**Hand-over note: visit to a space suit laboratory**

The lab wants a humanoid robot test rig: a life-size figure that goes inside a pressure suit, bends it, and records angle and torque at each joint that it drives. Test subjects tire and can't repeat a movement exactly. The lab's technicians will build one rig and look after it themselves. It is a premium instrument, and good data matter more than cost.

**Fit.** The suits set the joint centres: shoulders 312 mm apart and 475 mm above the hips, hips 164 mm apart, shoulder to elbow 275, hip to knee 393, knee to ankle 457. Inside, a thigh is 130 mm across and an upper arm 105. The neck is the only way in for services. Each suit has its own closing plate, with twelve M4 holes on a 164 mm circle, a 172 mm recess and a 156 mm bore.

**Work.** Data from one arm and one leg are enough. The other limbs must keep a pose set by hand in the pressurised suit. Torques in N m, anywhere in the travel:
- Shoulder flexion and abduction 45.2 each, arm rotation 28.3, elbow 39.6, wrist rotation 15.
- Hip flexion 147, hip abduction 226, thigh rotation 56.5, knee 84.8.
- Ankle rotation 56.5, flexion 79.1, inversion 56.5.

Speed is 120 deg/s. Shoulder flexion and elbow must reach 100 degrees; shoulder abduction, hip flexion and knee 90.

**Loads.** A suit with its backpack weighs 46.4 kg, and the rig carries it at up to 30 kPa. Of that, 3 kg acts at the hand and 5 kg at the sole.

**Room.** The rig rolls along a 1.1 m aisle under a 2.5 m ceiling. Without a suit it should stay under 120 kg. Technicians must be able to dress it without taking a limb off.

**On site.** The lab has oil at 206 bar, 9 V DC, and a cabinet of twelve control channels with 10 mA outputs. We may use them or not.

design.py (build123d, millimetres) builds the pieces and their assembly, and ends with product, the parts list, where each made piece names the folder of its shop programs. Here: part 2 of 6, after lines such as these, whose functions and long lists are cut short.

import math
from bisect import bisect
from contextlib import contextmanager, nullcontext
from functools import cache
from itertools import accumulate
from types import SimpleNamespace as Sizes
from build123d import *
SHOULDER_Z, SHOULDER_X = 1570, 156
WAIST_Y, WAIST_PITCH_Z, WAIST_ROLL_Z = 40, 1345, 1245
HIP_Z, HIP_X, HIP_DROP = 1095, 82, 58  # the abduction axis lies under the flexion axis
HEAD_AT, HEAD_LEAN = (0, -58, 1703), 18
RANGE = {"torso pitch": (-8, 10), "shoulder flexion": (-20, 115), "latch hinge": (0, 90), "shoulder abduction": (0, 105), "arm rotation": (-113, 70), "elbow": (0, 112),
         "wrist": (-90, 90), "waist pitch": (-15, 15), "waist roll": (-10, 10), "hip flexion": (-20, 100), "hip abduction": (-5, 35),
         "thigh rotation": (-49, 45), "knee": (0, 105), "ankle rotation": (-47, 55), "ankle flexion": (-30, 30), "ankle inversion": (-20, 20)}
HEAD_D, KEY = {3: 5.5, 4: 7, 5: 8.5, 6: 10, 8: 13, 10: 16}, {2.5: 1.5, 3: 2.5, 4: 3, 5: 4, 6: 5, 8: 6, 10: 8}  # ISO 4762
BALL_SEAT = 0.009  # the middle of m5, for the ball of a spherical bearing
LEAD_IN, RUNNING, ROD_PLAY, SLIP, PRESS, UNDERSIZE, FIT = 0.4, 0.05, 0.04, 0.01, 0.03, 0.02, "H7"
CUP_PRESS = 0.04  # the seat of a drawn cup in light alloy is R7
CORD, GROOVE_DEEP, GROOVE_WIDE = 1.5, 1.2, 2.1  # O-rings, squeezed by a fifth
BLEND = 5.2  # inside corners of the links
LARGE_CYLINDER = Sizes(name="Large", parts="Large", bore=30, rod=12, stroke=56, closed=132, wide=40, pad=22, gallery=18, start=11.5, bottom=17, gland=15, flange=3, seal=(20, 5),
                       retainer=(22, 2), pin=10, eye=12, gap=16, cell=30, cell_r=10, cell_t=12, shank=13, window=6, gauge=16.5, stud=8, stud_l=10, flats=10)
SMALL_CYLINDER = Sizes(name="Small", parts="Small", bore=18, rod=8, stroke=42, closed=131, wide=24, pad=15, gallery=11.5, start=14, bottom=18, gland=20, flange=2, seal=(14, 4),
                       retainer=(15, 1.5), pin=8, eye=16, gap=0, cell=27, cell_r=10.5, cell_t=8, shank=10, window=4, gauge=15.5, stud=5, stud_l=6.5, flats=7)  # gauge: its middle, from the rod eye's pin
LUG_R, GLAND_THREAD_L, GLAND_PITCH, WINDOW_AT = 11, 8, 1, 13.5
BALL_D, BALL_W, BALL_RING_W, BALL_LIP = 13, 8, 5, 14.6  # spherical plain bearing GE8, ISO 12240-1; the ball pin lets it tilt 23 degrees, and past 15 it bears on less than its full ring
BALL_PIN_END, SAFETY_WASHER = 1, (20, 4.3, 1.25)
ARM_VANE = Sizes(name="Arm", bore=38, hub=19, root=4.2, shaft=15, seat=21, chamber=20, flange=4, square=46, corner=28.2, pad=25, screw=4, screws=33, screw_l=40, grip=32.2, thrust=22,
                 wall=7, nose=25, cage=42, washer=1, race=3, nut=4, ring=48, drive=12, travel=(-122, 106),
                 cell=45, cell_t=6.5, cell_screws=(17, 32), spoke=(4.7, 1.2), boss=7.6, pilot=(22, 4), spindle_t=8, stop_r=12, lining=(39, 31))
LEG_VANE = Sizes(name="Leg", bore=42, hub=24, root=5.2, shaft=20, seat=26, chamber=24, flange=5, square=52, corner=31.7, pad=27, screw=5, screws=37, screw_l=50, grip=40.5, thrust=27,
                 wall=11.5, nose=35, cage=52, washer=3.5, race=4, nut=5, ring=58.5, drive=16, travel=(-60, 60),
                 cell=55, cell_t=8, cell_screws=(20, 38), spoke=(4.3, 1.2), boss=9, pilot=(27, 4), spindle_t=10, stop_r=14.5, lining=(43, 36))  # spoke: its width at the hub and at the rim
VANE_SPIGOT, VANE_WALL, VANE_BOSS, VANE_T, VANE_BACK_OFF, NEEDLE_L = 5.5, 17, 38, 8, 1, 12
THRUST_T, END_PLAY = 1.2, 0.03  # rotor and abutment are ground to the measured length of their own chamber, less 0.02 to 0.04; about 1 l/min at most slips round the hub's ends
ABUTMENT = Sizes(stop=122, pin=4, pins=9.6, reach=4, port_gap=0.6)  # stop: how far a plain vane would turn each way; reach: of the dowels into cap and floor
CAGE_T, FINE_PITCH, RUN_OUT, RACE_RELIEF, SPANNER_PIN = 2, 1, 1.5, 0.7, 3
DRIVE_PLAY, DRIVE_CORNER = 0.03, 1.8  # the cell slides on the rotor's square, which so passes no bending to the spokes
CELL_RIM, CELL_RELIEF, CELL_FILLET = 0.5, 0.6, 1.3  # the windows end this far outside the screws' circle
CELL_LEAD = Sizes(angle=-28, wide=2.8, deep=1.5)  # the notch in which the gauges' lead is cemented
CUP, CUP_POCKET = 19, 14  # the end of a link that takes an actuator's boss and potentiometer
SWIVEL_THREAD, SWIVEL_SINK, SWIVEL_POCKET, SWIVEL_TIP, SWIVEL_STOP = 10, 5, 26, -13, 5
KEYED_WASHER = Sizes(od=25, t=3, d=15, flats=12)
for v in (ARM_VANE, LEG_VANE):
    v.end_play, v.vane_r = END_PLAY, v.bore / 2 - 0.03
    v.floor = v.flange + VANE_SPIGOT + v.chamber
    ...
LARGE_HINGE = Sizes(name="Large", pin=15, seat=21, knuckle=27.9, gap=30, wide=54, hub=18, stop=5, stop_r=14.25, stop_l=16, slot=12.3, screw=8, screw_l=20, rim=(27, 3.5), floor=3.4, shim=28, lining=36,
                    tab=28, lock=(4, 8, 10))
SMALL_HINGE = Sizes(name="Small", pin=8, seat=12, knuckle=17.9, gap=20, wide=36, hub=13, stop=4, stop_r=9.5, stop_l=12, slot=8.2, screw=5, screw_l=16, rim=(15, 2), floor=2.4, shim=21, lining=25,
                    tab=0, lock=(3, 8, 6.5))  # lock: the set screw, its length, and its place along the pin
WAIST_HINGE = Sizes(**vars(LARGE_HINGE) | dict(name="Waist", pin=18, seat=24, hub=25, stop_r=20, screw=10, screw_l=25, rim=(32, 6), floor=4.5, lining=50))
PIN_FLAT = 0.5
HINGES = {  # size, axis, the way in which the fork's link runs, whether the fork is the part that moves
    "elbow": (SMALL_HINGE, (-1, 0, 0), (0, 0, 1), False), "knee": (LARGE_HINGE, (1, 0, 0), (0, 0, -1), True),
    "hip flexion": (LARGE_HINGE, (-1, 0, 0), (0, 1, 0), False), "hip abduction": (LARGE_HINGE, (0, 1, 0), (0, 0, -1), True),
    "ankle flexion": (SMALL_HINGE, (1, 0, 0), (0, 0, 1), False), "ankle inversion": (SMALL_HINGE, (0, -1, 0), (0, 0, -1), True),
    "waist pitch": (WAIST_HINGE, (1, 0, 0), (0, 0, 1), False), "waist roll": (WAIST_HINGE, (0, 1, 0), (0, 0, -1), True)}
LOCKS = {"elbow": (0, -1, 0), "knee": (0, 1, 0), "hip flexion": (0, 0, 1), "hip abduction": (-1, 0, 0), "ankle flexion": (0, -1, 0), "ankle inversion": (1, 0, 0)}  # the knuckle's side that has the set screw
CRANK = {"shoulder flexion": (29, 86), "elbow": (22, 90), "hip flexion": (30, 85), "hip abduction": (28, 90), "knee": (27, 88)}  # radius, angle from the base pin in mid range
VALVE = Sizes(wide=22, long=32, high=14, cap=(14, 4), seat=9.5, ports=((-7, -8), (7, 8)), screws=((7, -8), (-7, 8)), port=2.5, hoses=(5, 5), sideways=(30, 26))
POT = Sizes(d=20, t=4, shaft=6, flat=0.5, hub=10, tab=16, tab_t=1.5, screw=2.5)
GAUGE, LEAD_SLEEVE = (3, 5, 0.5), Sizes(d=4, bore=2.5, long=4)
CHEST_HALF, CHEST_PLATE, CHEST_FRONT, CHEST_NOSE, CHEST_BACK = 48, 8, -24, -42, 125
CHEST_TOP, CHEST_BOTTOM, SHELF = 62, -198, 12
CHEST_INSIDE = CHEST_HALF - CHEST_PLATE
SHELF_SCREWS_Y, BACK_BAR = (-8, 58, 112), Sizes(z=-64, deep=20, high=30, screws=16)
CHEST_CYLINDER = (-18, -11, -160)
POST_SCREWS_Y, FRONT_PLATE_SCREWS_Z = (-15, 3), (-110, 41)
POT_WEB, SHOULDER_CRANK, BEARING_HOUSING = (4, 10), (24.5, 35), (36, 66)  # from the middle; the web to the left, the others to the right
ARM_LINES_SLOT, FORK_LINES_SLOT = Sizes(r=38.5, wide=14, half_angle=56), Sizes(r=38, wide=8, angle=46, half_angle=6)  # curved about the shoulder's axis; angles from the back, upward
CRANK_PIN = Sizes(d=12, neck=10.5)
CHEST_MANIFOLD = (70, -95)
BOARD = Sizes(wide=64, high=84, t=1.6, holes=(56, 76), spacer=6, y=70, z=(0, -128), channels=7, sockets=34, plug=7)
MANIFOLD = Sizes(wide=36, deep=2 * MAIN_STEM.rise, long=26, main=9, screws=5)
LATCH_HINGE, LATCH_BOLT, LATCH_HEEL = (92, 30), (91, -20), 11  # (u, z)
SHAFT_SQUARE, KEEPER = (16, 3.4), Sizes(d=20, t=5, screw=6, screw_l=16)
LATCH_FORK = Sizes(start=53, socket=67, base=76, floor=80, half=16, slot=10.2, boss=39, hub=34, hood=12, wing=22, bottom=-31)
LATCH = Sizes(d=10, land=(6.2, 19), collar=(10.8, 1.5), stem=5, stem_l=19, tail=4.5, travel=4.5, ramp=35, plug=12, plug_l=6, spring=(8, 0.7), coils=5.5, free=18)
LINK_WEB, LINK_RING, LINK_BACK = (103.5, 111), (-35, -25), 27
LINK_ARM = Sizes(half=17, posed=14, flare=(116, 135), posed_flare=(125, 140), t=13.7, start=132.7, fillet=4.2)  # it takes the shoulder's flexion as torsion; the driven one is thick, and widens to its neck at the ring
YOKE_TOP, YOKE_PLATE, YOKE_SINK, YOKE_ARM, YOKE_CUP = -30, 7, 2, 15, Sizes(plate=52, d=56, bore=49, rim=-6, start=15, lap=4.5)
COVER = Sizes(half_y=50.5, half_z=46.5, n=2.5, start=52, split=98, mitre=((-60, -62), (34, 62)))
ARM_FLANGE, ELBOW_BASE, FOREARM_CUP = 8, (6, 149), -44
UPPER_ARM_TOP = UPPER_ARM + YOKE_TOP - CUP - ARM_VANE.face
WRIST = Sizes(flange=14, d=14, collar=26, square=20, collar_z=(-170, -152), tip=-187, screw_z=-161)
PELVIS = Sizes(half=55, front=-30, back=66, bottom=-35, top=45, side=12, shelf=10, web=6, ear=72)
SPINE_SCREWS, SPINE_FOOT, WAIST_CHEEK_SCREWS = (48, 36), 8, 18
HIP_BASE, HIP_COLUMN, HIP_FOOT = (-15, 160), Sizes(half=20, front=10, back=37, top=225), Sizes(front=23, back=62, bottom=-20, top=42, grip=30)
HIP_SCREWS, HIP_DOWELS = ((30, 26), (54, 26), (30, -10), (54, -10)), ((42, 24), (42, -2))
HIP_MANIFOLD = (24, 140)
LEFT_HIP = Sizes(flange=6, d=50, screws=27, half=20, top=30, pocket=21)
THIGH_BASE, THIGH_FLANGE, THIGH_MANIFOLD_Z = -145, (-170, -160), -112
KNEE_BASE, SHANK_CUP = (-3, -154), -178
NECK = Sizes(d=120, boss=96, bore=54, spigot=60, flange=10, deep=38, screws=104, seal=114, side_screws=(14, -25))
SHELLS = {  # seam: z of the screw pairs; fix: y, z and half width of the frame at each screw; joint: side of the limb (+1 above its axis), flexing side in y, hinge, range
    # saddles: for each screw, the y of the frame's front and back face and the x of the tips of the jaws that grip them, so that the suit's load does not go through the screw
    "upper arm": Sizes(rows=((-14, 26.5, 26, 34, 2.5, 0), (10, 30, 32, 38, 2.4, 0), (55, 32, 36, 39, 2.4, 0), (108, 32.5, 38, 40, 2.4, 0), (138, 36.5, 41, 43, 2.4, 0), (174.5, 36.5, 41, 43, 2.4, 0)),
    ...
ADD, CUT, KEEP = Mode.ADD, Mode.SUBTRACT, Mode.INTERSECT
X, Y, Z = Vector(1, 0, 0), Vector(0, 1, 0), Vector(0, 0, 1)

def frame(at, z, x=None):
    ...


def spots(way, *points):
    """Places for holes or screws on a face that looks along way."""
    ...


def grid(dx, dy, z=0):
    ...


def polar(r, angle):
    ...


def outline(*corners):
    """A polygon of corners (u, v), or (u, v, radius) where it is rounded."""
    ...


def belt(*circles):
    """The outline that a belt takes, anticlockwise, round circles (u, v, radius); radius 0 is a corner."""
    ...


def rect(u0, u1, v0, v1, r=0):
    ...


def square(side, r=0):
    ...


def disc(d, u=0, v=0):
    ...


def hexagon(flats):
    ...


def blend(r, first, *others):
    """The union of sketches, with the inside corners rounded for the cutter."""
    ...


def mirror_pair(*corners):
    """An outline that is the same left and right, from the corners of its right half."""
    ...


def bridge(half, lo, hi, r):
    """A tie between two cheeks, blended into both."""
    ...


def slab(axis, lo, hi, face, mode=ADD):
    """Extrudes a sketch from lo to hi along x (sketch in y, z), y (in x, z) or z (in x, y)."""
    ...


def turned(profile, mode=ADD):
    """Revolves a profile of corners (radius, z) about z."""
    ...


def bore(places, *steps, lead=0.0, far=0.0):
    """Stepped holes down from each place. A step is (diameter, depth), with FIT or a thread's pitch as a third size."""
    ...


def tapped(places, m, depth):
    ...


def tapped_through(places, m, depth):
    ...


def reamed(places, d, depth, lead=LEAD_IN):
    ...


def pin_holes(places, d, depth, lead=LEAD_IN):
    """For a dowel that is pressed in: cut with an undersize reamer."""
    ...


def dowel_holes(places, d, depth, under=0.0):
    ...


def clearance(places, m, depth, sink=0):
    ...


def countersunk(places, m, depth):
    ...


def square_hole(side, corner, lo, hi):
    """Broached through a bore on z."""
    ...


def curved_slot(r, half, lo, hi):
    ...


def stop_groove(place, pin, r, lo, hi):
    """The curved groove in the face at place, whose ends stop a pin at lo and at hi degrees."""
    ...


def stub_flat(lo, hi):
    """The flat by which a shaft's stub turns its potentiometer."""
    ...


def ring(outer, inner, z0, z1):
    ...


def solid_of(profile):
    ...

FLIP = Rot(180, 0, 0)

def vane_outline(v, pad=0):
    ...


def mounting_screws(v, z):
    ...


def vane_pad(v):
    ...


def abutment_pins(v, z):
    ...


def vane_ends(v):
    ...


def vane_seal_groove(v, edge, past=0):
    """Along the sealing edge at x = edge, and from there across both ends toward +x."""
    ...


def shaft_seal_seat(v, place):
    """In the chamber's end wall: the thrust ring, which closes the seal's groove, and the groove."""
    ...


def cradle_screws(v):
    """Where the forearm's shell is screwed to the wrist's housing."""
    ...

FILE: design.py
def make_vane_housing(v):
    deep, pad, mouth = v.floor - v.flange, vane_pad(v), [Pos(0, 0, v.flange) * FLIP]
    with BuildPart() as part:
        slab("z", v.flange, v.shelf, vane_outline(v, v.pad))
        turned([(0, v.shelf), (v.nose / 2, v.shelf), (v.nose / 2, v.front - LEAD_IN), (v.nose / 2 - LEAD_IN, v.front), (0, v.front)])
        bore(mouth, (v.bore + 2 * GROOVE_DEEP, GROOVE_WIDE, FIT), (v.bore, deep, FIT), *shaft_seal_seat(v, deep), lead=0.3)
        reamed([Pos(0, 0, v.front)], v.seat - CUP_PRESS, v.front - v.needles)
        dowel_holes([p * FLIP for p in abutment_pins(v, v.floor)], ABUTMENT.pin, ABUTMENT.reach + 0.2)
        clearance(mounting_screws(v, v.shelf), v.screw, v.shelf - v.flange, sink=v.shelf - v.grip)
        tapped([pad * Pos(p) for p in VALVE.screws], 3, 5)
        bore([pad * Pos(p) for p in VALVE.ports], (VALVE.port, v.pad - v.bore / 2 + 2.5))
        if v is ARM_VANE:
            tapped(cradle_screws(v), 3, 5)
    return part.part


def make_vane_cap(v):
    inner, spigot, boss = v.flange + VANE_SPIGOT, (v.bore - 0.04) / 2, (VANE_BOSS - 0.04) / 2
    with BuildPart() as part:
        slab("z", 0, v.flange, vane_outline(v))
        turned([(0, v.back), (boss - LEAD_IN, v.back), (boss, v.back + LEAD_IN), (boss, 0), (0, 0)])
        turned([(0, 0), (spigot, 0), (spigot, inner - 0.7), (spigot - 0.25, inner), (0, inner)])
        bore([Pos(0, 0, inner)], *shaft_seal_seat(v, 0))
        reamed([Pos(0, 0, v.back) * FLIP], v.seat - CUP_PRESS, NEEDLE_L)
        dowel_holes(abutment_pins(v, inner), ABUTMENT.pin, ABUTMENT.reach + 0.2)
        clearance(mounting_screws(v, v.flange), v.screw, v.flange)
        tapped([Pos(-POT.tab, 0, v.back) * FLIP], POT.screw, 5)
    return part.part


def make_thrust_ring(v):
    """Pressed flush into the chamber's end wall. The rotor's hub runs on it, and it shuts the seal's groove off from both chambers."""
    r, inside = (v.thrust + 2 * PRESS) / 2, (v.shaft + 0.1) / 2
    return solid_of([(inside, 0), (r, 0), (r, THRUST_T - 0.3), (r - 0.3, THRUST_T), (inside, THRUST_T)])


def vane_fan(v):
    """The vane, spread so that its flanks meet the abutment at the ends of its travel, while hoses and leads are still slack and the shells clear."""
    first, second = ([Vector(x, -side * VANE_T / 2).rotate(Axis.Z, side * ABUTMENT.stop - end) for x in (0, -v.bore)] for side, end in zip((-1, 1), v.travel))
    return (outline(*((p.X, p.Y) for p in (*first, X * -v.bore, *reversed(second)))) & disc(2 * v.vane_r)).face()


def make_vane_rotor(v):
    """Shaft, hub and vane in one; the vane's seal lies along -x when the joint is straight, and beside it the tip is backed off from the bore.
    A 20 degree cone at each end of the journals leads the seals on."""
    r, (lo, hi) = v.shaft / 2, vane_ends(v)
    with BuildPart() as part:
        turned([(0, v.back - POT.t), (POT.shaft / 2 - 0.3, v.back - POT.t), (POT.shaft / 2, v.back - POT.t + 0.3), (POT.shaft / 2, v.back + 0.3), (r - 0.5, v.back + 0.3), (r, v.back + 1.7),
                (r, v.front - 1), (r - 0.2, v.front - 0.4), (r - 0.2, v.tip - 1), (r - 1.2, v.tip), (0, v.tip)])
        slab("z", lo, hi, blend(v.root, disc(v.hub), vane_fan(v)))
        slab("z", lo, hi, disc(v.bore + 1) - disc(v.bore - 2 * VANE_BACK_OFF, -VANE_BACK_OFF) - rect(-v.bore, 0, -VANE_T / 2, VANE_T / 2), CUT)
        vane_seal_groove(v, -v.bore / 2)
        slab("z", v.front, v.tip, square(2 * v.shaft) - square(v.drive - DRIVE_PLAY), CUT)
        stub_flat(v.back - POT.t, v.back - 0.1)
    return part.part


def make_abutment(v):
    """The fixed wedge between the two chambers, on two dowels that go right through it. The vane meets its flanks flat; its back is relieved over the ports."""
    (lo, hi), r, land = vane_ends(v), v.bore / 2, VALVE.ports[1][0] - 1.5
    vane = blend(v.root + 0.2, disc(v.hub + 0.06), rect(-v.bore, 0, -VANE_T / 2, VANE_T / 2))
    back = disc(v.bore - 2 * ABUTMENT.port_gap).fuse((disc(v.bore - 0.02) & rect(0, r, -land, land)).face()).clean().face()
    wedge = (back - [Rot(0, 0, side * ABUTMENT.stop) * vane for side in (-1, 1)]).faces().sort_by(Axis.X)[-1]
    with BuildPart() as part:
        slab("z", lo, hi, wedge)
        vane_seal_groove(v, v.hub / 2, past=1)
        pin_holes(abutment_pins(v, hi), ABUTMENT.pin, hi - lo, lead=0)
    return part.part


def make_bearing_ring(v):
    """Its flange is the race of both thrust cages. A hook spanner screws it onto the torque cell's rim; the spanner's holes also let grease in."""
    (lo, hi), r, inside, skirt = v.races, v.ring / 2, v.nose / 2 + 0.5, v.cage / 2 + 0.2
    seat, top, core = v.face - v.cell_t, v.face - CELL_LEAD.deep, (v.cell - FINE_PITCH) / 2
    with BuildPart() as part:
        turned([(inside, lo), (r - LEAD_IN, lo), (r, lo + LEAD_IN), (r, top), (v.cell / 2, top), (v.cell / 2, seat + RUN_OUT), (core, seat + RUN_OUT), (core, seat), (skirt, seat), (skirt, hi), (inside, hi)])
        bore([frame((0, side * r, (hi + seat) / 2), Y * side) for side in (-1, 1)], (SPANNER_PIN, r - skirt + 0.2))
    return part.part


def make_bearing_nut(v):
    """The outer race, on z = 0. A pin spanner sets it to a preload of 1 kN, and thread lock keeps it there."""
    r, inside = v.cage / 2 - 0.2, v.nose / 2
    with BuildPart() as part:
        turned([(inside + 0.2, 0), (r, 0), (r, v.nut - LEAD_IN), (r - LEAD_IN, v.nut), (inside, v.nut), (inside, RACE_RELIEF), (inside + 0.2, RACE_RELIEF)])
        bore([Pos(side * (r + inside) / 2, 0, v.nut) for side in (-1, 1)], (SPANNER_PIN, 1.5))
    return part.part


def spoke_flank(v, r):
    """Half a spoke's width at a radius."""
    (near, far), (root, neck) = v.window, v.spoke
    return (root + (neck - root) * (r - near) / (far - near)) / 2


def cell_window(v):
    """The window between the spokes on +x and +y, which leaves a boss round the screw."""
    near, far = v.window
    flank = [(r, spoke_flank(v, r)) for r in (near / 2, far)]
    face = (disc(2 * far) & outline(*flank, (far, far), *(corner[::-1] for corner in reversed(flank)))).face() - disc(2 * near) - disc(v.boss, *(size / 2 for size in v.cell_screws))
    return face.face().fillet_2d(CELL_FILLET, face.vertices())


def cell_gauges(v):
    """On the flanks of two opposite spokes, next to the fillets at the hub."""
    r = v.window[0] + CELL_FILLET + GAUGE[0] / 2 - 0.5
    slope = spoke_flank(v, r) - spoke_flank(v, r + 1)
    return [frame((side * r, -spoke_flank(v, r), -(v.cell_t + CELL_RELIEF) / 2), (side * slope, -1, 0), (1, side * slope, 0)) for side in (1, -1)]


def make_torque_cell(v):
    """A rim on four spokes, about its output face. The spokes taper to thin necks at the rim, so that they bend as cantilevers from the hub, and the rim's grip on its link moves the reading by under 5%.
    A half bridge on each of two opposite spokes cancels side load. The leg's cell gives 1 mV/V at 56.5 N m and the arm's at 45.2 N m, and so 0.63 and 0.33 mV/V at the limits
    of arm rotation and wrist, whose cards are spanned to suit. Only the rim touches the next link's face; the hub is its pilot."""
    (hub, long), low, rim = v.pilot, -v.cell_t, v.cell / 2
    r, core, window = (hub - 2 * RUNNING) / 2, rim - 0.6 * FINE_PITCH, cell_window(v)
    with BuildPart() as part:
        turned([(0, low), (core, low), (core, low + RUN_OUT), (rim, low + RUN_OUT + 0.4), (rim, 0), (r, 0), (r, long - LEAD_IN), (r - LEAD_IN, long), (0, long)])
        lands = [disc(v.boss - 0.5, x, y) for x, y, _ in grid(*v.cell_screws)]
        slab("z", -CELL_RELIEF, 0, (disc(2 * v.window[1] + 0.5) - disc(2 * r) - lands).face(), CUT)
        for half in (window, window.mirror(Plane.YZ)):
            for turn in (0, 180):
                slab("z", low, 0, Rot(0, 0, turn) * half, CUT)
        slab("z", -CELL_LEAD.deep, 0, Rot(0, 0, CELL_LEAD.angle) * rect(v.window[1] - 2, v.cell, -CELL_LEAD.wide / 2, CELL_LEAD.wide / 2), CUT)
        bore([Pos(0, 0, low) * FLIP], (v.drive - 0.2, long - low))
        square_hole(v.drive, DRIVE_CORNER, low, long)
        tapped_through([Pos(p) for p in grid(*v.cell_screws)], v.screw, v.cell_t)
    return part.part


def make_keeper():
    """Its screw, class 10.9, draws the latch fork onto the shoulder shaft."""
    r, t = KEEPER.d / 2, KEEPER.t
    with BuildPart() as part:
        turned([(0, 0), (r, 0), (r, t - LEAD_IN), (r - LEAD_IN, t), (0, t)])
        countersunk([Pos(0, 0, t)], KEEPER.screw, t)
    return part.part


def make_swivel_body(v, lo, hi, cradled=False):
    boss = (VANE_BOSS - 0.04) / 2
    with BuildPart() as part:
        slab("z", 0, v.shelf, vane_outline(v))
        slab("z", v.shelf, v.swivel_front, disc(v.square - 1))
        turned([(0, v.back), (boss - LEAD_IN, v.back), (boss, v.back + LEAD_IN), (boss, 0), (0, 0)])
        bore([Pos(0, 0, v.back) * FLIP], (SWIVEL_POCKET, SWIVEL_SINK - v.back))
        reamed([Pos(0, 0, v.swivel_front)], v.shaft, v.swivel_front - SWIVEL_SINK)
        clearance(mounting_screws(v, v.swivel_front), v.screw, v.swivel_front, sink=v.swivel_front - v.grip)
        stop_groove(Pos(0, 0, v.swivel_front), SWIVEL_STOP, v.stop_r, lo, hi)
        if cradled:
            tapped(cradle_screws(v), 3, 5)
    return part.part


def spindle_shaft(d, shoulder, floor, tip):
    """A spindle from its threaded tip up to the flange. Flats take the keyed washer, which lies on the pocket's floor; the disc springs lie on the thread's run-out."""
    r, keyed, m, end = (d - RUNNING) / 2, (KEYED_WASHER.d - RUNNING) / 2, SWIVEL_THREAD / 2, floor - KEYED_WASHER.t + 0.5
    step = [(keyed, floor + 1), (r - LEAD_IN, floor + 1), (r, floor + 1 + LEAD_IN)] * (d > KEYED_WASHER.d)
    turned([(0, tip), (m - 1, tip), (m, tip + 1), (m, end), (keyed - LEAD_IN, end), (keyed, end + LEAD_IN), *step, (r, shoulder), (0, shoulder)])
    for side in (-1, 1):
        slab("z", end, floor + 1, rect(*sorted((side * KEYED_WASHER.flats / 2, side * d)), -d, d), CUT)


def make_keyed_washer():
    """It turns with the spindle, greased on the pocket's floor, so that posing a joint never drags springs or nut."""
    w = KEYED_WASHER
    hole = (disc(w.d + 0.6) & rect(-w.flats / 2 - 0.05, w.flats / 2 + 0.05, -w.d, w.d)).face()
    with BuildPart() as part:
        slab("z", 0, w.t, disc(w.od))
        slab("z", 0, w.t, hole.fillet_2d(2.2, hole.vertices()), CUT)
    return part.part


def make_spindle(v):
    pilot, top = (v.pilot[0] - 0.04) / 2, v.face + v.pilot[1]
    with BuildPart() as part:
        spindle_shaft(v.shaft, v.swivel_front + 1, SWIVEL_SINK, SWIVEL_TIP)
        turned([(0, v.swivel_front + 1), (v.cell / 2, v.swivel_front + 1), (v.cell / 2, v.face), (pilot, v.face), (pilot, top - LEAD_IN), (pilot - LEAD_IN, top), (0, top)])
        tapped_through([Pos(p) for p in grid(*v.cell_screws, v.face)], v.screw, v.spindle_t)
        slab("z", v.face, top, disc(SWIVEL_STOP + 2, v.stop_r), CUT)
        pin_holes([Pos(v.stop_r, 0, v.face)], SWIVEL_STOP, v.spindle_t, lead=0)
        for p in grid(v.screws, v.screws):  # scallops let the mounting screws by
            slab("z", v.swivel_front + 1, v.face, disc(HEAD_D[v.screw] + 1.4, p[0], p[1]), CUT)
    return part.part


def make_friction_disc(v):
    return ring(*v.lining, 0, 1)


def lead_hole(v):
    """Where the potentiometer's lead leaves a closed seat."""
    return frame((v.square / 2, 0, 3.2 - CUP_POCKET), X)


def mounting_seat(v, place, depth):
    """Where an actuator or a swivel is screwed on: the pilot's bore and four threads; with a depth they go through."""
    bore([place], (VANE_BOSS, depth or CUP_POCKET, FIT), lead=LEAD_IN)
    screws = [place * p for p in mounting_screws(v, 0)]
    if depth:
        tapped_through(screws, v.screw, depth)
    else:
        tapped(screws, v.screw, v.screw_l - v.grip + 0.6)
        bore([place * lead_hole(v)], (LEAD_SLEEVE.d, (v.square - VANE_BOSS) / 2 + 0.5))


def output_screws(v, place, grip):
    """The seats of the screws that hold a link on an output; place lies on the output face and looks into the link."""
    return [place * Pos(p) for p in grid(*v.cell_screws, grip)]


def output_seat(v, place, t, sink=0, deep=None):
    bore([place * FLIP], (v.pilot[0], deep or v.pilot[1] + 0.5, FIT), lead=LEAD_IN)
    clearance(output_screws(v, place, t) if sink else [p * FLIP for p in output_screws(v, place, 0)], v.screw, t, sink)


# ======== Hinges. A hinge's frame has z along the axis and x toward the fork's link.
def hinge_frame(name, at=(0, 0, 0)):
    return frame(at, *HINGES[name][1:3])


def stop_pins(h, place):
    """The outer ends of a clamped hinge's two stop pins."""
    return [place * turn * Pos(h.stop_r, 0, h.wide / 2) for turn in (Pos(), FLIP)]


def fork_holes(name, at=(0, 0, 0), stops=True):
    h, place = HINGES[name][0], hinge_frame(name, at)
    bore([place * Pos(0, 0, h.wide / 2)], (h.seat - CUP_PRESS, h.wide, FIT), lead=LEAD_IN, far=LEAD_IN)
    tapped([place * Rot(0, 0, h.tab) * Pos(POT.tab, 0, h.wide / 2)], POT.screw, 5)
    if stops:
        pin_holes(stop_pins(h, place), h.stop, (h.wide - h.gap) / 2, lead=0)


def pin_frame(name, at=(0, 0, 0)):
    """A driven hinge's pin as its knuckle has it: x looks at the set screw."""
    return frame(at, HINGES[name][1], LOCKS[name])


def knuckle_holes(name, at=(0, 0, 0), mirror=1, stops=True, lock=False):
    h, _, _, fork_moves = HINGES[name]
    place, way = hinge_frame(name, at), mirror * (-1 if fork_moves else 1)
    bore([place * Pos(0, 0, h.knuckle / 2)], (h.pin, h.knuckle, FIT), lead=LEAD_IN, far=LEAD_IN)
    for turn, sign in ((FLIP, way), (Pos(), -way)) * stops:
        stop_groove(place * turn * Pos(0, 0, h.knuckle / 2), h.stop, h.stop_r, *sorted(q * sign for q in RANGE[name]))
    if lock:
        tapped_through([pin_frame(name, at) * frame((h.hub, 0, h.lock[2]), X)], h.lock[0], h.hub - h.pin / 2 + 0.4)


def make_hinge_pin(h):
    """It slides in by hand, and is the race of both needle bearings. A set screw on its notch holds it in the knuckle and clocks the stub that turns the potentiometer."""
    r, half, stub, (m, _, at) = (h.pin - SLIP) / 2, h.wide / 2 - 0.2, POT.shaft / 2, h.lock
    with BuildPart() as part:
        turned([(0, -half), (r - LEAD_IN, -half), (r, 1.1 - half), (r, half - 0.3), (r - 0.3, half), (stub, half), (stub, half + POT.t - 0.1), (stub - 0.3, half + POT.t + 0.2), (0, half + POT.t + 0.2)])
        slab("y", -r, r, rect(h.pin / 2 - PIN_FLAT, h.pin, at - m / 2 - 0.3, at + m / 2 + 0.3), CUT)
        stub_flat(half + 0.4, half + POT.t + 0.2)
    return part.part


def clamp_seat(h):
    return h.wide / 2 + h.rim[1] - h.screw


def make_clamp_pin(h):
    r, seat, half, tip = (h.pin - RUNNING) / 2, (h.seat - CUP_PRESS - 0.04) / 2, h.wide / 2, clamp_seat(h) - h.floor - 0.5
    with BuildPart() as part:
        turned([(0, -half - h.rim[1]), (h.rim[0] / 2 - LEAD_IN, -half - h.rim[1]), (h.rim[0] / 2, LEAD_IN - half - h.rim[1]), (h.rim[0] / 2, -half), (seat, -half), (seat, -h.gap / 2 - 0.6), (seat - LEAD_IN, -h.gap / 2 - 0.2),
                (r, -h.gap / 2 - 0.2), (r, tip - LEAD_IN), (r - LEAD_IN, tip), (0, tip)])
        tapped([Pos(0, 0, tip)], h.screw, h.screw_l - h.floor + 0.4)
    return part.part


def make_clamp_cup(h):
    """The cap screw draws cup and pin together, and they squeeze the cheeks onto the friction washers."""
    seat, half, start = (h.seat - CUP_PRESS - 0.04) / 2, h.wide / 2, h.gap / 2 + 0.2
    with BuildPart() as part:
        turned([(0, start), (seat - LEAD_IN, start), (seat, start + LEAD_IN), (seat, half), (h.rim[0] / 2, half), (h.rim[0] / 2, half + h.rim[1] - LEAD_IN), (h.rim[0] / 2 - LEAD_IN, half + h.rim[1]), (0, half + h.rim[1])])
        bore([Pos(0, 0, start) * FLIP], (h.pin, clamp_seat(h) - h.floor - start, FIT))
        clearance([Pos(0, 0, half + h.rim[1])], h.screw, half + h.rim[1] - start, sink=h.screw)
    return part.part


def make_friction_washer(h):
    """The stop pin passes through it, and keeps it from turning."""
    t = (h.gap - h.knuckle) / 2
    with BuildPart() as part:
        turned([(h.pin / 2 + 0.1, 0), (h.lining / 2, 0), (h.lining / 2, t), (h.pin / 2 + 0.1, t)])
        bore([Pos(h.stop_r, 0, t)], (h.stop + 0.2, t))
    return part.part


def crank_pin(name, base, sense):
    """Where a rod's eye is pinned with the joint straight, in the plane of the base pin (u, z); sense +1: anticlockwise from the base, -1: clockwise."""
    (radius, angle), mid = CRANK[name], sum(RANGE[name]) / 2
    opens = -1 if name == "hip flexion" else 1  # the hip's cylinder pulls to flex, the others push
    return polar(radius, math.degrees(math.atan2(base[1], base[0])) + sense * (angle - opens * mid))


SHOULDER_PIN, ELBOW_PIN = crank_pin("shoulder flexion", CHEST_CYLINDER[1:], -1), crank_pin("elbow", ELBOW_BASE, -1)
HIP_PIN, ABDUCTION_PIN, KNEE_PIN = crank_pin("hip flexion", HIP_BASE, 1), crank_pin("hip abduction", (0, THIGH_BASE), 1), crank_pin("knee", KNEE_BASE, -1)


# ======== Shoulder
def shell_threads(shell, depth=5):
    tapped([place * Pos(0, 0, -3.5) for side in (-1, 1) for place in shell_screws(shell, side)], 3, depth)


def make_bearing_housing():
    """About its mounting face on the right side plate."""
    inner, outer, boss, v = BEARING_HOUSING[0] - CHEST_HALF, BEARING_HOUSING[1] - CHEST_HALF, (VANE_BOSS - 0.04) / 2, ARM_VANE
    with BuildPart() as part:
        slab("z", 0, outer, vane_outline(v))
        turned([(0, inner), (boss - LEAD_IN, inner), (boss, inner + LEAD_IN), (boss, 0), (0, 0)])
        bore([Pos(0, 0, inner) * FLIP], (LEG_VANE.seat - CUP_PRESS, outer - inner, FIT), lead=LEAD_IN, far=LEAD_IN)
        clearance(mounting_screws(v, outer), v.screw, outer, sink=5.5)
    return part.part


def shaft_square(over=0.0):
    return square(SHAFT_SQUARE[0] + over, SHAFT_SQUARE[1])


def make_shoulder_shaft():
    """Along z from the middle of the chest outward: potentiometer stub, the crank's square, journal, the fork's square. Both squares are pressed in."""
    stub, crank, end = POT.shaft / 2, SHOULDER_CRANK, LATCH_FORK.floor - 0.4
    with BuildPart() as part:
        turned([(0, -POT_WEB[0]), (stub - 0.3, -POT_WEB[0]), (stub, 0.3 - POT_WEB[0]), (stub, crank[0]), (0, crank[0])])
        stub_flat(-POT_WEB[0], 0.2)
        slab("z", *crank, shaft_square(2 * PRESS))
        slab("z", crank[1], LATCH_FORK.socket, disc(LEG_VANE.shaft - SLIP))
        slab("z", LATCH_FORK.socket, end - 1, shaft_square(2 * PRESS))
        slab("z", end - 1, end, shaft_square(-2 * PRESS))  # starts the fork square
        tapped([Pos(0, 0, end)], KEEPER.screw, KEEPER.screw_l - KEEPER.t)
    return part.part


def make_shoulder_crank():
    with BuildPart() as part:
        slab("x", -SHOULDER_CRANK[1], -SHOULDER_CRANK[0], belt((0, 0, 16), (*SHOULDER_PIN, 10.5)))
        slab("x", -SHOULDER_CRANK[1], -SHOULDER_CRANK[0], shaft_square(), CUT)
        reamed(spots(X, (-SHOULDER_CRANK[0], *SHOULDER_PIN)), CRANK_PIN.d, SHOULDER_CRANK[1] - SHOULDER_CRANK[0])
    return part.part


def ball_seat(shoulder):
    """The corners of a pin's end that takes the ball of a spherical bearing."""
    r, end = (SMALL_CYLINDER.pin + BALL_SEAT) / 2, shoulder + BALL_W + BALL_PIN_END
    return [(r, shoulder), (r, end - LEAD_IN), (r - LEAD_IN, end), (0, end)]


def make_crank_pin():
    """About the middle of the ball."""
    r, face, shoulder = (CRANK_PIN.d + 2 * PRESS) / 2, -CHEST_CYLINDER[0] - SHOULDER_CRANK[0], -BALL_W / 2
    end = -CHEST_CYLINDER[0] - SHOULDER_CRANK[1] + 0.2
    with BuildPart() as part:
        turned([(0, end), (r - LEAD_IN, end), (r, end + 1.1), (r, face), (CRANK_PIN.neck / 2, face + 0.8), (CRANK_PIN.neck / 2, shoulder), *ball_seat(shoulder)])
        tapped([Pos(0, 0, BALL_W / 2 + BALL_PIN_END)], 4, 5.7)
    return part.part


def cover_oval(wall, bottom):
    section = Face(oval(0, COVER.half_y - wall, COVER.half_z - wall, COVER.half_z - wall, COVER.n, 0))
    return (section & rect(-60, 60, bottom, 60)).face()


def make_latch_fork():
    """On the shoulder shaft. Its bright hood closes the top of the collar."""
    f, (hinge_u, hinge_z), (bolt_u, bolt_z), lines = LATCH_FORK, LATCH_HINGE, LATCH_BOLT, FORK_LINES_SLOT
    with BuildPart() as part:
        slab("x", 1 - COVER.split, -f.start, cover_oval(0, f.hood))
        slab("x", -f.socket, -f.start, cover_oval(3, 0), CUT)
        slab("x", 1 - COVER.split, -f.base, rect(-60, 60, f.wing, 60), CUT)
        slab("x", -f.base, -f.socket, outline((-f.hub, f.hood), (-f.hub, -12, 5), (-f.half - 2, f.bottom, 5), (f.half + 2, f.bottom, 5), (f.hub, -12, 5), (f.hub, f.hood)))
        slab("y", -f.half, f.half, belt((-hinge_u, hinge_z, 10), (-bolt_u, bolt_z, LATCH_HEEL), (-f.base, f.bottom, 0), (-f.base, hinge_z + 13, 0), (-f.floor - 3, hinge_z + 13, 0)))
        slab("x", 1 - COVER.split, -f.base, mirror_pair((f.half, f.hood - 4), (f.half, f.hood, 3.2), (f.half + 4, f.hood), (f.half + 4, f.wing), (f.half, f.wing, 3.2), (f.half, f.wing + 4)))
        slab("y", f.half, f.boss, disc(LATCH.plug + 5, -bolt_u, bolt_z))
        slab("x", -110, -f.floor, rect(-f.slot, f.slot, -60, 60), CUT)
        slab("x", -f.floor, -f.socket, shaft_square(), CUT)
        slab("x", -f.base, -f.socket, curved_slot(lines.r, lines.wide / 2, lines.angle - lines.half_angle, lines.angle + lines.half_angle), CUT)  # the arm's hoses and trunk are tied in here
        pin_holes(spots(-Y, (-hinge_u, -f.half, hinge_z)), 8, 2 * f.half)
        bore(spots(Y, (-bolt_u, f.boss, bolt_z)), (LATCH.plug, LATCH.plug_l + 2, 1), (LATCH.plug - 1, f.boss - LATCH.land[1]), (LATCH.d, f.boss, FIT), (LATCH.stem + 0.2, f.boss + f.half))
        tapped([place * Pos(0, 0, -3.5) for side in (-1, 1) for place in cover_screws(side, True)], 3, 5)
    return part.part


LATCH_SPRING_SEATS = (LATCH.land[1] + LATCH.collar[1], LATCH_FORK.boss - LATCH.plug_l)


def make_latch_bolt():
    """Pushed in at its stem, it takes its land out of the link's keyhole. With the link open it rests on its collar, where the link's ramp meets it."""
    r, collar, stem, tail, (start, end) = (LATCH.d - RUNNING) / 2, LATCH.collar[0] / 2, LATCH.stem / 2, LATCH.tail / 2, LATCH.land
    seat, tip = LATCH_SPRING_SEATS[0], LATCH_SPRING_SEATS[1] - LATCH.travel
    return solid_of([(0, -LATCH.stem_l), (stem - LEAD_IN, -LATCH.stem_l), (stem, LEAD_IN - LATCH.stem_l), (stem, start), (r - LEAD_IN, start), (r, start + LEAD_IN), (r, end), (collar, end), (collar, seat),
                     (tail, seat), (tail, tip - LEAD_IN), (tail - LEAD_IN, tip), (0, tip)])


def make_latch_plug():
    with BuildPart() as part:
        turned([(0, -LATCH.plug_l), (LATCH.plug / 2 - 0.7, -LATCH.plug_l), (LATCH.plug / 2, 0.7 - LATCH.plug_l), (LATCH.plug / 2, 0), (0, 0)])
        slab("z", -3, 0, hexagon(6), CUT)
    return part.part


def make_latch_spring():
    outer, wire = LATCH.spring
    return ring(outer, outer - 2 * wire, 0, LATCH_SPRING_SEATS[1] - LATCH_SPRING_SEATS[0])


def abduction_seat(side):
    """The mounting face of the shoulder's abduction unit; its x looks toward the chest."""
    return frame((side * SHOULDER_X, LINK_RING[1], 0), Y, X * -side)


def make_shoulder_link(side):
    """The top section of an arm: side -1 hangs in the latch fork, side +1 is screwed to the flexion swivel."""
    v, (hinge_u, hinge_z), (bolt_u, bolt_z) = ARM_VANE, LATCH_HINGE, LATCH_BOLT
    high, flare, inner = (LINK_ARM.half, LINK_ARM.flare, LINK_RING[0] + LINK_ARM.t) if side < 0 else (LINK_ARM.posed, LINK_ARM.posed_flare, LINK_RING[1])
    edge = [(LINK_WEB[0], high), (flare[0], high, BLEND), (flare[1], v.square / 2), (SHOULDER_X + 16, v.square / 2), (SHOULDER_X + v.square / 2, 16)]
    with BuildPart() as part:
        slab("y", *LINK_RING, outline(*((side * u, z, *r) for u, z, *r in edge), *((side * u, -z, *r) for u, z, *r in reversed(edge))))
        knee = [(LINK_WEB[0], LINK_RING[0]), (LINK_WEB[0], LINK_BACK), (LINK_WEB[1], LINK_BACK), (LINK_WEB[1], inner, LINK_ARM.fillet), (LINK_ARM.start, inner), (LINK_ARM.start, LINK_RING[0])]
        slab("z", -high, high, outline(*((side * u, *rest) for u, *rest in knee)))
        mounting_seat(v, abduction_seat(side), LINK_RING[1] - LINK_RING[0])
        if side > 0:
            seat, t = frame((LINK_WEB[0], 0, 0), X, Z), LINK_WEB[1] - LINK_WEB[0]
            output_seat(v, seat, t)
            bore(output_screws(v, seat, t), (HEAD_D[v.screw] + 0.6, 2.5))
        else:
            half, reach = LATCH_FORK.slot - RUNNING, hinge_u - LATCH_FORK.floor
            slab("y", -half, half, belt((-hinge_u, hinge_z, reach - 0.5), (-hinge_u - reach, hinge_z + reach, 0), (-LINK_WEB[1], high, 0), (-LINK_WEB[1], -high, 0), (-bolt_u, bolt_z, LATCH_HEEL)))
            slab("y", -half, half, Pos(-bolt_u, bolt_z) * Rot(0, 0, 6) * rect(-3.3, 20, -3.3, 3.3, 3.2), CUT)  # the keyhole's slot passes the stem
            slab("y", -half, half, rect(-LATCH_FORK.floor - KEEPER.t - 0.7, -LATCH_FORK.socket, -KEEPER.d / 2 - 1.8, KEEPER.d / 2 + 3.5, 3.2), CUT)  # room for the shaft's keeper
            toe, low = LATCH_HEEL - bolt_u, LATCH.land[0] - 0.2  # as the link swings shut, this ramp pushes the bolt back
            slab("z", bolt_z - LATCH_HEEL, 0, outline((toe, low), (toe, half), (toe - (half - low) / math.tan(math.radians(LATCH.ramp)), half)), CUT)
            bore(spots(Y, (-bolt_u, half, bolt_z)), (LATCH.d, half - low, FIT))
            reamed(spots(Y, (-hinge_u, half, hinge_z)), 8.05, 2 * half)
        cover = [mirror_place(place, side) * Pos(0, 0, -3.5) for face in (-1, 1) for place in cover_screws(face)]
        tapped(cover, 3, 5)
    return part.part


def mirror_place(place, side):
    """A seat of the right side, for the side given."""
    (x, y, z), (i, j, k) = place.position, Plane(place).z_dir
    return frame((-side * x, y, z), (-side * i, j, k))


YOKE_OUTPUT = frame((0, LINK_RING[1] + ARM_VANE.face, 0), Y, X)
YOKE_SEAT = frame((0, 0, YOKE_TOP - CUP), -Z, X)


def make_yoke():
    """Its plate is cupped round the lower half of the bearing ring, for the bending that shoulder flexion brings."""
    v, inner, cup = ARM_VANE, YOKE_OUTPUT.position.Y, YOKE_CUP
    back, wall = (blend(BLEND - 1, disc(d), rect(-YOKE_ARM, YOKE_ARM, YOKE_TOP - CUP, 0)) for d in (cup.plate, cup.d))
    with BuildPart() as part:
        slab("y", cup.start, inner, mirror_pair((v.square / 2, YOKE_TOP - 1), (v.square / 2, YOKE_TOP), (YOKE_ARM, YOKE_TOP, 3.2), (YOKE_ARM, YOKE_TOP + 4)))
        slab("z", YOKE_TOP - CUP, 0, vane_outline(v), KEEP)
        slab("z", YOKE_TOP - CUP, YOKE_TOP, vane_outline(v))
        slab("y", 0, inner, rect(-YOKE_ARM, YOKE_ARM, YOKE_TOP - CUP, YOKE_TOP))
        slab("y", cup.start, inner, (wall & rect(-cup.d, cup.d, YOKE_TOP - CUP, cup.rim)).face())
        slab("y", cup.start, inner, disc(cup.bore), CUT)
        slab("y", inner, inner + cup.lap, wall)
        slab("y", inner, inner + YOKE_PLATE, back)
        mounting_seat(v, YOKE_SEAT, 0)
        output_seat(v, YOKE_OUTPUT, YOKE_PLATE, sink=YOKE_SINK, deep=YOKE_PLATE)
        tapped([place * Pos(0, 0, -3.5) for place in sleeve_screws(1)], 3, 5)
        tapped_through([place * Pos(0, 0, -3.5) for place in sleeve_screws(-1)], 3, 8)
    return part.part


# ======== Arm
UPPER_ARM_OUTPUT = frame((0, 0, UPPER_ARM_TOP), -Z, X)
FOREARM_SEAT = frame((0, 0, FOREARM_CUP - CUP), -Z, Y)


def make_upper_arm_frame():
    """Two cheeks with the elbow's cylinder between them, tied by the flange and a bridge."""
    h, c, (base_y, base_z), top = SMALL_HINGE, SMALL_CYLINDER, ELBOW_BASE, UPPER_ARM_TOP - ARM_FLANGE
    inside, lug = c.wide / 2 + 1, BALL_W / 2 + 0.1
    with BuildPart() as part:
        slab("x", -h.wide / 2, h.wide / 2, blend(BLEND + 1, disc(2 * h.hub), rect(-12, 12, 0, top)))
        slab("y", -20, 20, mirror_pair((h.gap / 2, -20), (h.gap / 2, 21), (inside, 27, 3.2), (inside, base_z - 9, 3.2), (lug, base_z - 9), (lug, top, 3.2)), CUT)
        slab("y", -12, -8, bridge(inside, 46, 76, 3.2))
        slab("y", -12, -9, rect(-inside, inside, base_z - 16, base_z + 3.5, 3.2), CUT)  # room for the valve's elbows
        slab("z", top, UPPER_ARM_TOP, (disc(ARM_VANE.cell) & rect(-h.wide / 2, h.wide / 2, -30, 30)).face())
        output_seat(ARM_VANE, UPPER_ARM_OUTPUT, ARM_FLANGE)
        fork_holes("elbow")
        pin_holes(spots(X, (h.wide / 2, base_y, base_z)), c.pin, h.wide)
        tapped_through([place * Pos(0, 0, -3.5) for side in (-1, 1) for place in shell_screws(SHELLS["upper arm"], side)], 3, h.wide / 2 - inside)
    return part.part


def make_forearm_knuckle(side):
    """On the right (-1) a slotted crank takes the rod's eye; on the left it is solid, to be clamped."""
    h, half = SMALL_HINGE, SMALL_HINGE.knuckle / 2
    with BuildPart() as part:
        slab("x", -half, half, blend(BLEND, belt((0, 0, h.hub), (*ELBOW_PIN, 8)) if side < 0 else disc(2 * h.hub), rect(-h.hub, h.hub, FOREARM_CUP, 0)))
        if side < 0:
            slab("y", -30, 30, rect(-h.slot / 2, h.slot / 2, -9, 40, 3.2), CUT)
            pin_holes(spots(X, (half, *ELBOW_PIN)), SMALL_CYLINDER.pin, h.knuckle)
        slab("z", FOREARM_CUP - CUP, FOREARM_CUP, vane_outline(ARM_VANE))
        mounting_seat(ARM_VANE, FOREARM_SEAT, 0)
        knuckle_holes("elbow", stops=side > 0, lock=side < 0)
        tapped([shell_screws(SHELLS["forearm"], k)[0] * Pos(0, 0, -3.5) for k in (-1, 1)], 3, 5)
    return part.part


WRIST_OUTPUT = FOREARM_SEAT * Pos(0, 0, ARM_VANE.face)


def make_wrist_shaft():
    """Its square collar drives the cap."""
    r, collar, (low, high), top = WRIST.d / 2, WRIST.collar / 2, WRIST.collar_z, WRIST_OUTPUT.position.Z
    with BuildPart() as part:
        turned([(0, WRIST.tip), (r - 1, WRIST.tip), (r, WRIST.tip + 1), (r, low), (collar - 0.5, low), (collar, low + 0.5), (collar, high), (r, high), (r, top - WRIST.flange - 4), (r + 4, top - WRIST.flange),
                (ARM_VANE.cell / 2, top - WRIST.flange), (ARM_VANE.cell / 2, top), (0, top)])
        slab("z", low, high, square(2 * WRIST.collar) - square(WRIST.square), CUT)
        output_seat(ARM_VANE, WRIST_OUTPUT, WRIST.flange)
        tapped(spots(-Y, (0, -WRIST.square / 2, WRIST.screw_z)), 3, 5)
    return part.part


# ======== Chest, waist and pelvis
def on_head(y, z):
    """A point of the leaning head, as the chest has it."""
    place = (Pos(HEAD_AT) * Rot(HEAD_LEAN, 0, 0) * Pos(0, y, z)).position
    return place.Y, place.Z - SHOULDER_Z

def side_plate_screws(side):
    """The countersunk screws of a side plate, by what they hold."""
    at = lambda *points: spots(X * side, *((side * CHEST_HALF, y, z) for y, z in points))
    return Sizes(top=at(*((y, CHEST_TOP - SHELF / 2) for y in SHELF_SCREWS_Y)), bottom=at(*((y, CHEST_BOTTOM + SHELF / 2) for y in SHELF_SCREWS_Y)),
                 bar=at(*((CHEST_BACK - BACK_BAR.deep / 2, BACK_BAR.z + k * BACK_BAR.screws / 2) for k in (-1, 1))),
                 neck=at(*(on_head(k * NECK.side_screws[0], NECK.side_screws[1]) for k in (-1, 1))), front=at(*((CHEST_FRONT + 4, z) for z in FRONT_PLATE_SCREWS_Z)))


def behind_side_plates(which):
    return [place * Pos(0, 0, -CHEST_PLATE) for side in (-1, 1) for place in getattr(side_plate_screws(side), which)]


def board_frame(z):
    return frame((CHEST_INSIDE - BOARD.spacer, BOARD.y, z), -X, -Y)


def manifold_screws(place, z=0):
    return [place * Pos(0, k * MANIFOLD.screws, z) for k in (-1, 1)]


CHEST_MANIFOLD_SEAT = frame((-CHEST_INSIDE, *CHEST_MANIFOLD), X, Y)


def make_side_plate(side):
    screws = side_plate_screws(side)
    with BuildPart() as part:
        slab("x", *sorted((side * CHEST_INSIDE, side * CHEST_HALF)),
             outline((CHEST_FRONT, CHEST_BOTTOM), (CHEST_BACK, CHEST_BOTTOM, 3), (CHEST_BACK, CHEST_TOP, 3), (45, CHEST_TOP, 20), (*on_head(40, -NECK.flange), 3), (*on_head(-26, -NECK.flange), 3),
                     (*on_head(-26, -NECK.deep), 8), (CHEST_NOSE, 52, 20), (CHEST_NOSE, -30, 20), (CHEST_FRONT, -56, 20)))
        mounting_seat(ARM_VANE, frame((side * CHEST_HALF, 0, 0), X * side, Z), CHEST_PLATE)
        countersunk(screws.top + screws.bottom + screws.bar, 5, CHEST_PLATE)
        countersunk(screws.neck, 6, CHEST_PLATE)
        if side > 0:
            countersunk(screws.front, 4, CHEST_PLATE)
            tapped_through([board_frame(z) * Pos(p) for z in BOARD.z for p in grid(*BOARD.holes, -BOARD.spacer)], 3, CHEST_PLATE)
        else:
            tapped_through(manifold_screws(CHEST_MANIFOLD_SEAT), 4, CHEST_PLATE)
            slot = ARM_LINES_SLOT  # the arm's lines swing along it
            slab("x", -CHEST_HALF, -CHEST_INSIDE, curved_slot(slot.r, slot.wide / 2, -slot.half_angle, slot.half_angle), CUT)
    return part.part


def make_top_plate():
    with BuildPart() as part:
        slab("z", CHEST_TOP - SHELF, CHEST_TOP, rect(-CHEST_INSIDE, CHEST_INSIDE, CHEST_FRONT, CHEST_BACK))
        slab("z", CHEST_TOP - SHELF, CHEST_TOP, rect(-24, 24, -14, 52, 8), CUT)
        tapped(behind_side_plates("top"), 5, 8.6)
    return part.part


def post_screws():
    return spots(-Z, *((CHEST_CYLINDER[0], y, CHEST_BOTTOM) for y in POST_SCREWS_Y))


def waist_cheek_screws(x):
    return spots(Z, *((x, WAIST_Y + k * WAIST_CHEEK_SCREWS, CHEST_BOTTOM + SHELF) for k in (-1, 1)))


WAIST_CHEEK_X = (WAIST_HINGE.gap + WAIST_HINGE.wide) / 4


def make_bottom_plate():
    with BuildPart() as part:
        slab("z", CHEST_BOTTOM, CHEST_BOTTOM + SHELF, rect(-CHEST_INSIDE, CHEST_INSIDE, CHEST_FRONT, CHEST_BACK))
        slab("z", CHEST_BOTTOM, CHEST_BOTTOM + SHELF, rect(-26, 26, 66, 112, 8), CUT)
        tapped(behind_side_plates("bottom"), 5, 8.6)
        clearance(post_screws(), 6, SHELF, sink=6.2)
        clearance(waist_cheek_screws(-WAIST_CHEEK_X) + waist_cheek_screws(WAIST_CHEEK_X), 6, SHELF)
    return part.part


def make_cylinder_post():
    (x, y, z), floor, half = CHEST_CYLINDER, CHEST_BOTTOM + SHELF, LARGE_CYLINDER.gap / 2 - 0.1
    with BuildPart() as part:
        slab("x", x - half, x + half, belt((y, z, LUG_R - 1), (CHEST_FRONT + 2, floor, 0), (POST_SCREWS_Y[1] + 10, floor, 0)))
        pin_holes(spots(X, (x + half, y, z)), LARGE_CYLINDER.pin, 2 * half)
        tapped([place * Pos(0, 0, -SHELF) for place in post_screws()], 6, 10.8)
    return part.part


SHOULDER_POT = frame((POT_WEB[0], 0, 0), -X, Y)


def make_front_plate():
    """Its web carries the potentiometer of shoulder flexion."""
    with BuildPart() as part:
        slab("y", CHEST_FRONT, CHEST_FRONT + 8, rect(POT_WEB[0], CHEST_INSIDE, -145, CHEST_TOP - SHELF))
        for low, high in ((-68, -30), (-20, 32)):
            slab("y", CHEST_FRONT, CHEST_FRONT + 8, rect(POT_WEB[1], CHEST_INSIDE - 6, low, high, 3.2), CUT)
        slab("x", *POT_WEB, outline((CHEST_FRONT, -11), (POT.tab + 5, -11, 8), (POT.tab + 5, 11, 8), (CHEST_FRONT, 11)))
        tapped_through([SHOULDER_POT * Pos(POT.tab, 0)], POT.screw, POT_WEB[1] - POT_WEB[0])
        bore([SHOULDER_POT], (POT.shaft + 1, POT_WEB[1] - POT_WEB[0]))
        tapped([place * Pos(0, 0, -CHEST_PLATE) for place in side_plate_screws(1).front], 4, 8.6)
        slab("x", CHEST_INSIDE - 1, CHEST_INSIDE, rect(CHEST_FRONT, 0, -ARM_VANE.square / 2, ARM_VANE.square / 2), CUT)  # clears the tips of the left shoulder's screws
    return part.part


EYE_BOLT_SEAT = frame((0, CHEST_BACK, BACK_BAR.z), Y, Z)


def make_back_bar():
    with BuildPart() as part:
        slab("x", -CHEST_INSIDE, CHEST_INSIDE, rect(CHEST_BACK - BACK_BAR.deep, CHEST_BACK, BACK_BAR.z - BACK_BAR.high / 2, BACK_BAR.z + BACK_BAR.high / 2))
        tapped(behind_side_plates("bar"), 5, 8.6)
        tapped_through([EYE_BOLT_SEAT], 8, BACK_BAR.deep)
    return part.part


def make_waist_cheek():
    """About the middle of its bore."""
    h, top, half = WAIST_HINGE, SHOULDER_Z + CHEST_BOTTOM - WAIST_PITCH_Z, (WAIST_HINGE.wide - WAIST_HINGE.gap) / 4
    with BuildPart() as part:
        slab("x", -half, half, belt((0, 0, h.hub), (h.hub + 2, top, 0), (-h.hub - 2, top, 0)))
        bore(spots(X, (half, 0, 0)), (h.seat - CUP_PRESS, 2 * half, FIT), lead=LEAD_IN, far=LEAD_IN)
        pin_holes(spots(X, (half, 0, h.stop_r)), h.stop, 2 * half, lead=0)
        tapped(spots(Z, *((0, k * WAIST_CHEEK_SCREWS, top) for k in (-1, 1))), 6, 8.6)
    return part.part


def make_waist_block():
    """Two knuckles at right angles, about the pitch axis."""
    h, half, drop = WAIST_HINGE, WAIST_HINGE.knuckle / 2, WAIST_ROLL_Z - WAIST_PITCH_Z
    with BuildPart() as part:
        slab("x", -half, half, blend(BLEND, disc(2 * h.hub), rect(-half, half, drop / 2, 0)))
        slab("y", -half, half, blend(BLEND, disc(2 * h.hub, 0, drop), rect(-half, half, drop, drop / 2)))
        knuckle_holes("waist pitch")
        knuckle_holes("waist roll", (0, 0, drop))
    return part.part


def spine_screws(z):
    return [Pos(x, WAIST_Y + y, z) for x, y, _ in grid(*SPINE_SCREWS)]


def make_spine():
    """A fork on a foot, with a gusset to the front of the pelvis."""
    h, axis, foot = WAIST_HINGE, WAIST_ROLL_Z - HIP_Z, PELVIS.top + SPINE_FOOT
    front, back, wide = WAIST_Y - h.wide / 2, WAIST_Y + h.wide / 2, SPINE_SCREWS[0] / 2 + 7
    with BuildPart() as part:
        slab("y", front, back, blend(BLEND, disc(2 * h.hub, 0, axis), rect(-11, 11, foot, axis), rect(-wide, wide, PELVIS.top, foot)))
        slab("x", -h.hub, h.hub, rect(WAIST_Y - h.gap / 2, WAIST_Y + h.gap / 2, axis - h.hub - 6, axis + h.hub + 12, BLEND), CUT)
        slab("x", -PELVIS.web / 2, PELVIS.web / 2, outline((PELVIS.front, PELVIS.top), (front, PELVIS.top), (front, axis - h.hub - 4), (front - 6, axis - h.hub - 4), (PELVIS.front, foot)))
        bore([hinge_frame("waist roll", (0, back, axis))], (h.seat - CUP_PRESS, h.wide, FIT), lead=LEAD_IN, far=LEAD_IN)
        pin_holes(stop_pins(h, hinge_frame("waist roll", (0, WAIST_Y, axis))), h.stop, (h.wide - h.gap) / 2, lead=0)
        clearance([p * Pos(0, 0, -SPINE_FOOT) * FLIP for p in spine_screws(foot)], 6, SPINE_FOOT)
    return part.part


def left_hip_screws(x):
    return spots(X, *((x, y, z) for y, z, _ in grid(LEFT_HIP.screws, LEFT_HIP.screws)))


PELVIS_STRAP_SEAT, HIP_STRAP_SEAT = frame((0, 0, PELVIS.bottom), -Z), frame((0, -LEFT_HIP.half, -17), -Y)  # screws for the straps of the wet suit


def make_pelvis():
    p, inner = PELVIS, PELVIS.half - PELVIS.side
    with BuildPart() as part:
        slab("y", p.front, p.back, rect(-p.half, p.half, p.bottom, p.top))
        for side in (-1, 1):
            slab("y", p.front, p.back, rect(*sorted((side * p.web / 2, side * inner)), p.bottom + p.shelf, p.top - p.shelf, BLEND), CUT)
            slab("x", *sorted((side * (inner + 2), side * p.half)), outline((p.front, p.top), (p.front + 20, p.top), (p.front + 20, p.ear, 9), (p.front, p.ear, 9)))
            bore(spots(X * side, (side * p.half, p.front + 10, p.ear - 10)), (8, p.side - 2), lead=LEAD_IN)  # the wet suit is laced to these ears
        tapped_through(spine_screws(p.top), 6, p.shelf)
        tapped_through(spots(-X, *((-p.half, y, z) for y, z in HIP_SCREWS)), 6, p.side)
        dowel_holes(spots(-X, *((-p.half, y, z) for y, z in HIP_DOWELS)), 6, 8.2, UNDERSIZE)
        tapped_through(left_hip_screws(p.half), 5, p.side)
        reamed(spots(X, (p.half, 0, 0)), ARM_VANE.shaft, p.side)
        tapped([PELVIS_STRAP_SEAT], 6, 9)
    return part.part


# ======== Hips and legs
HIP_MANIFOLD_SEAT = frame((-HIP_COLUMN.half, *HIP_MANIFOLD), -X, -Y)
THIGH_MANIFOLD_SEAT = frame((0, -LARGE_HINGE.wide / 2, THIGH_MANIFOLD_Z), -Y, X)


def make_hip_bracket():
    """The right hip's fork, and the column from which its cylinder hangs."""
    h, col, foot, (base_y, base_z), post = LARGE_HINGE, HIP_COLUMN, HIP_FOOT, HIP_BASE, LARGE_CYLINDER.gap / 2 - 0.1
    with BuildPart() as part:
        slab("x", -h.wide / 2, h.wide / 2, outline((-h.hub, foot.bottom, h.hub), (foot.back, foot.bottom, 4), (foot.back, foot.top, 4), (col.front, foot.top), (col.front, -foot.bottom, BLEND), (-h.hub, -foot.bottom, h.hub)))
        slab("y", -30, foot.front, rect(-h.gap / 2, h.gap / 2, -40, 28, BLEND), CUT)
        slab("x", -col.half, col.half, outline((col.front, foot.top - 2), (col.back + 15, foot.top - 2), (col.back + 15, foot.top), (col.back, foot.top, 8.2), (col.back, col.top, 12), (col.front, col.top, 12)))
        slab("x", -post, post, blend(BLEND, belt((base_y, base_z, LUG_R - 1), (col.front + 1, base_z - 6, 0), (col.front + 1, base_z + 45, 0)), rect(col.front, col.front + 5, base_z - 20, col.top - 12)))
        fork_holes("hip flexion", stops=False)
        pin_holes(spots(X, (post, base_y, base_z)), LARGE_CYLINDER.pin, 2 * post)
        clearance(spots(-X, *((-h.wide / 2, y, z) for y, z in HIP_SCREWS)), 6, h.wide, sink=h.wide - foot.grip)
        dowel_holes(spots(X, *((h.wide / 2, y, z) for y, z in HIP_DOWELS)), 6, 8.2)
        tapped(manifold_screws(HIP_MANIFOLD_SEAT), 4, 7.6)
    return part.part
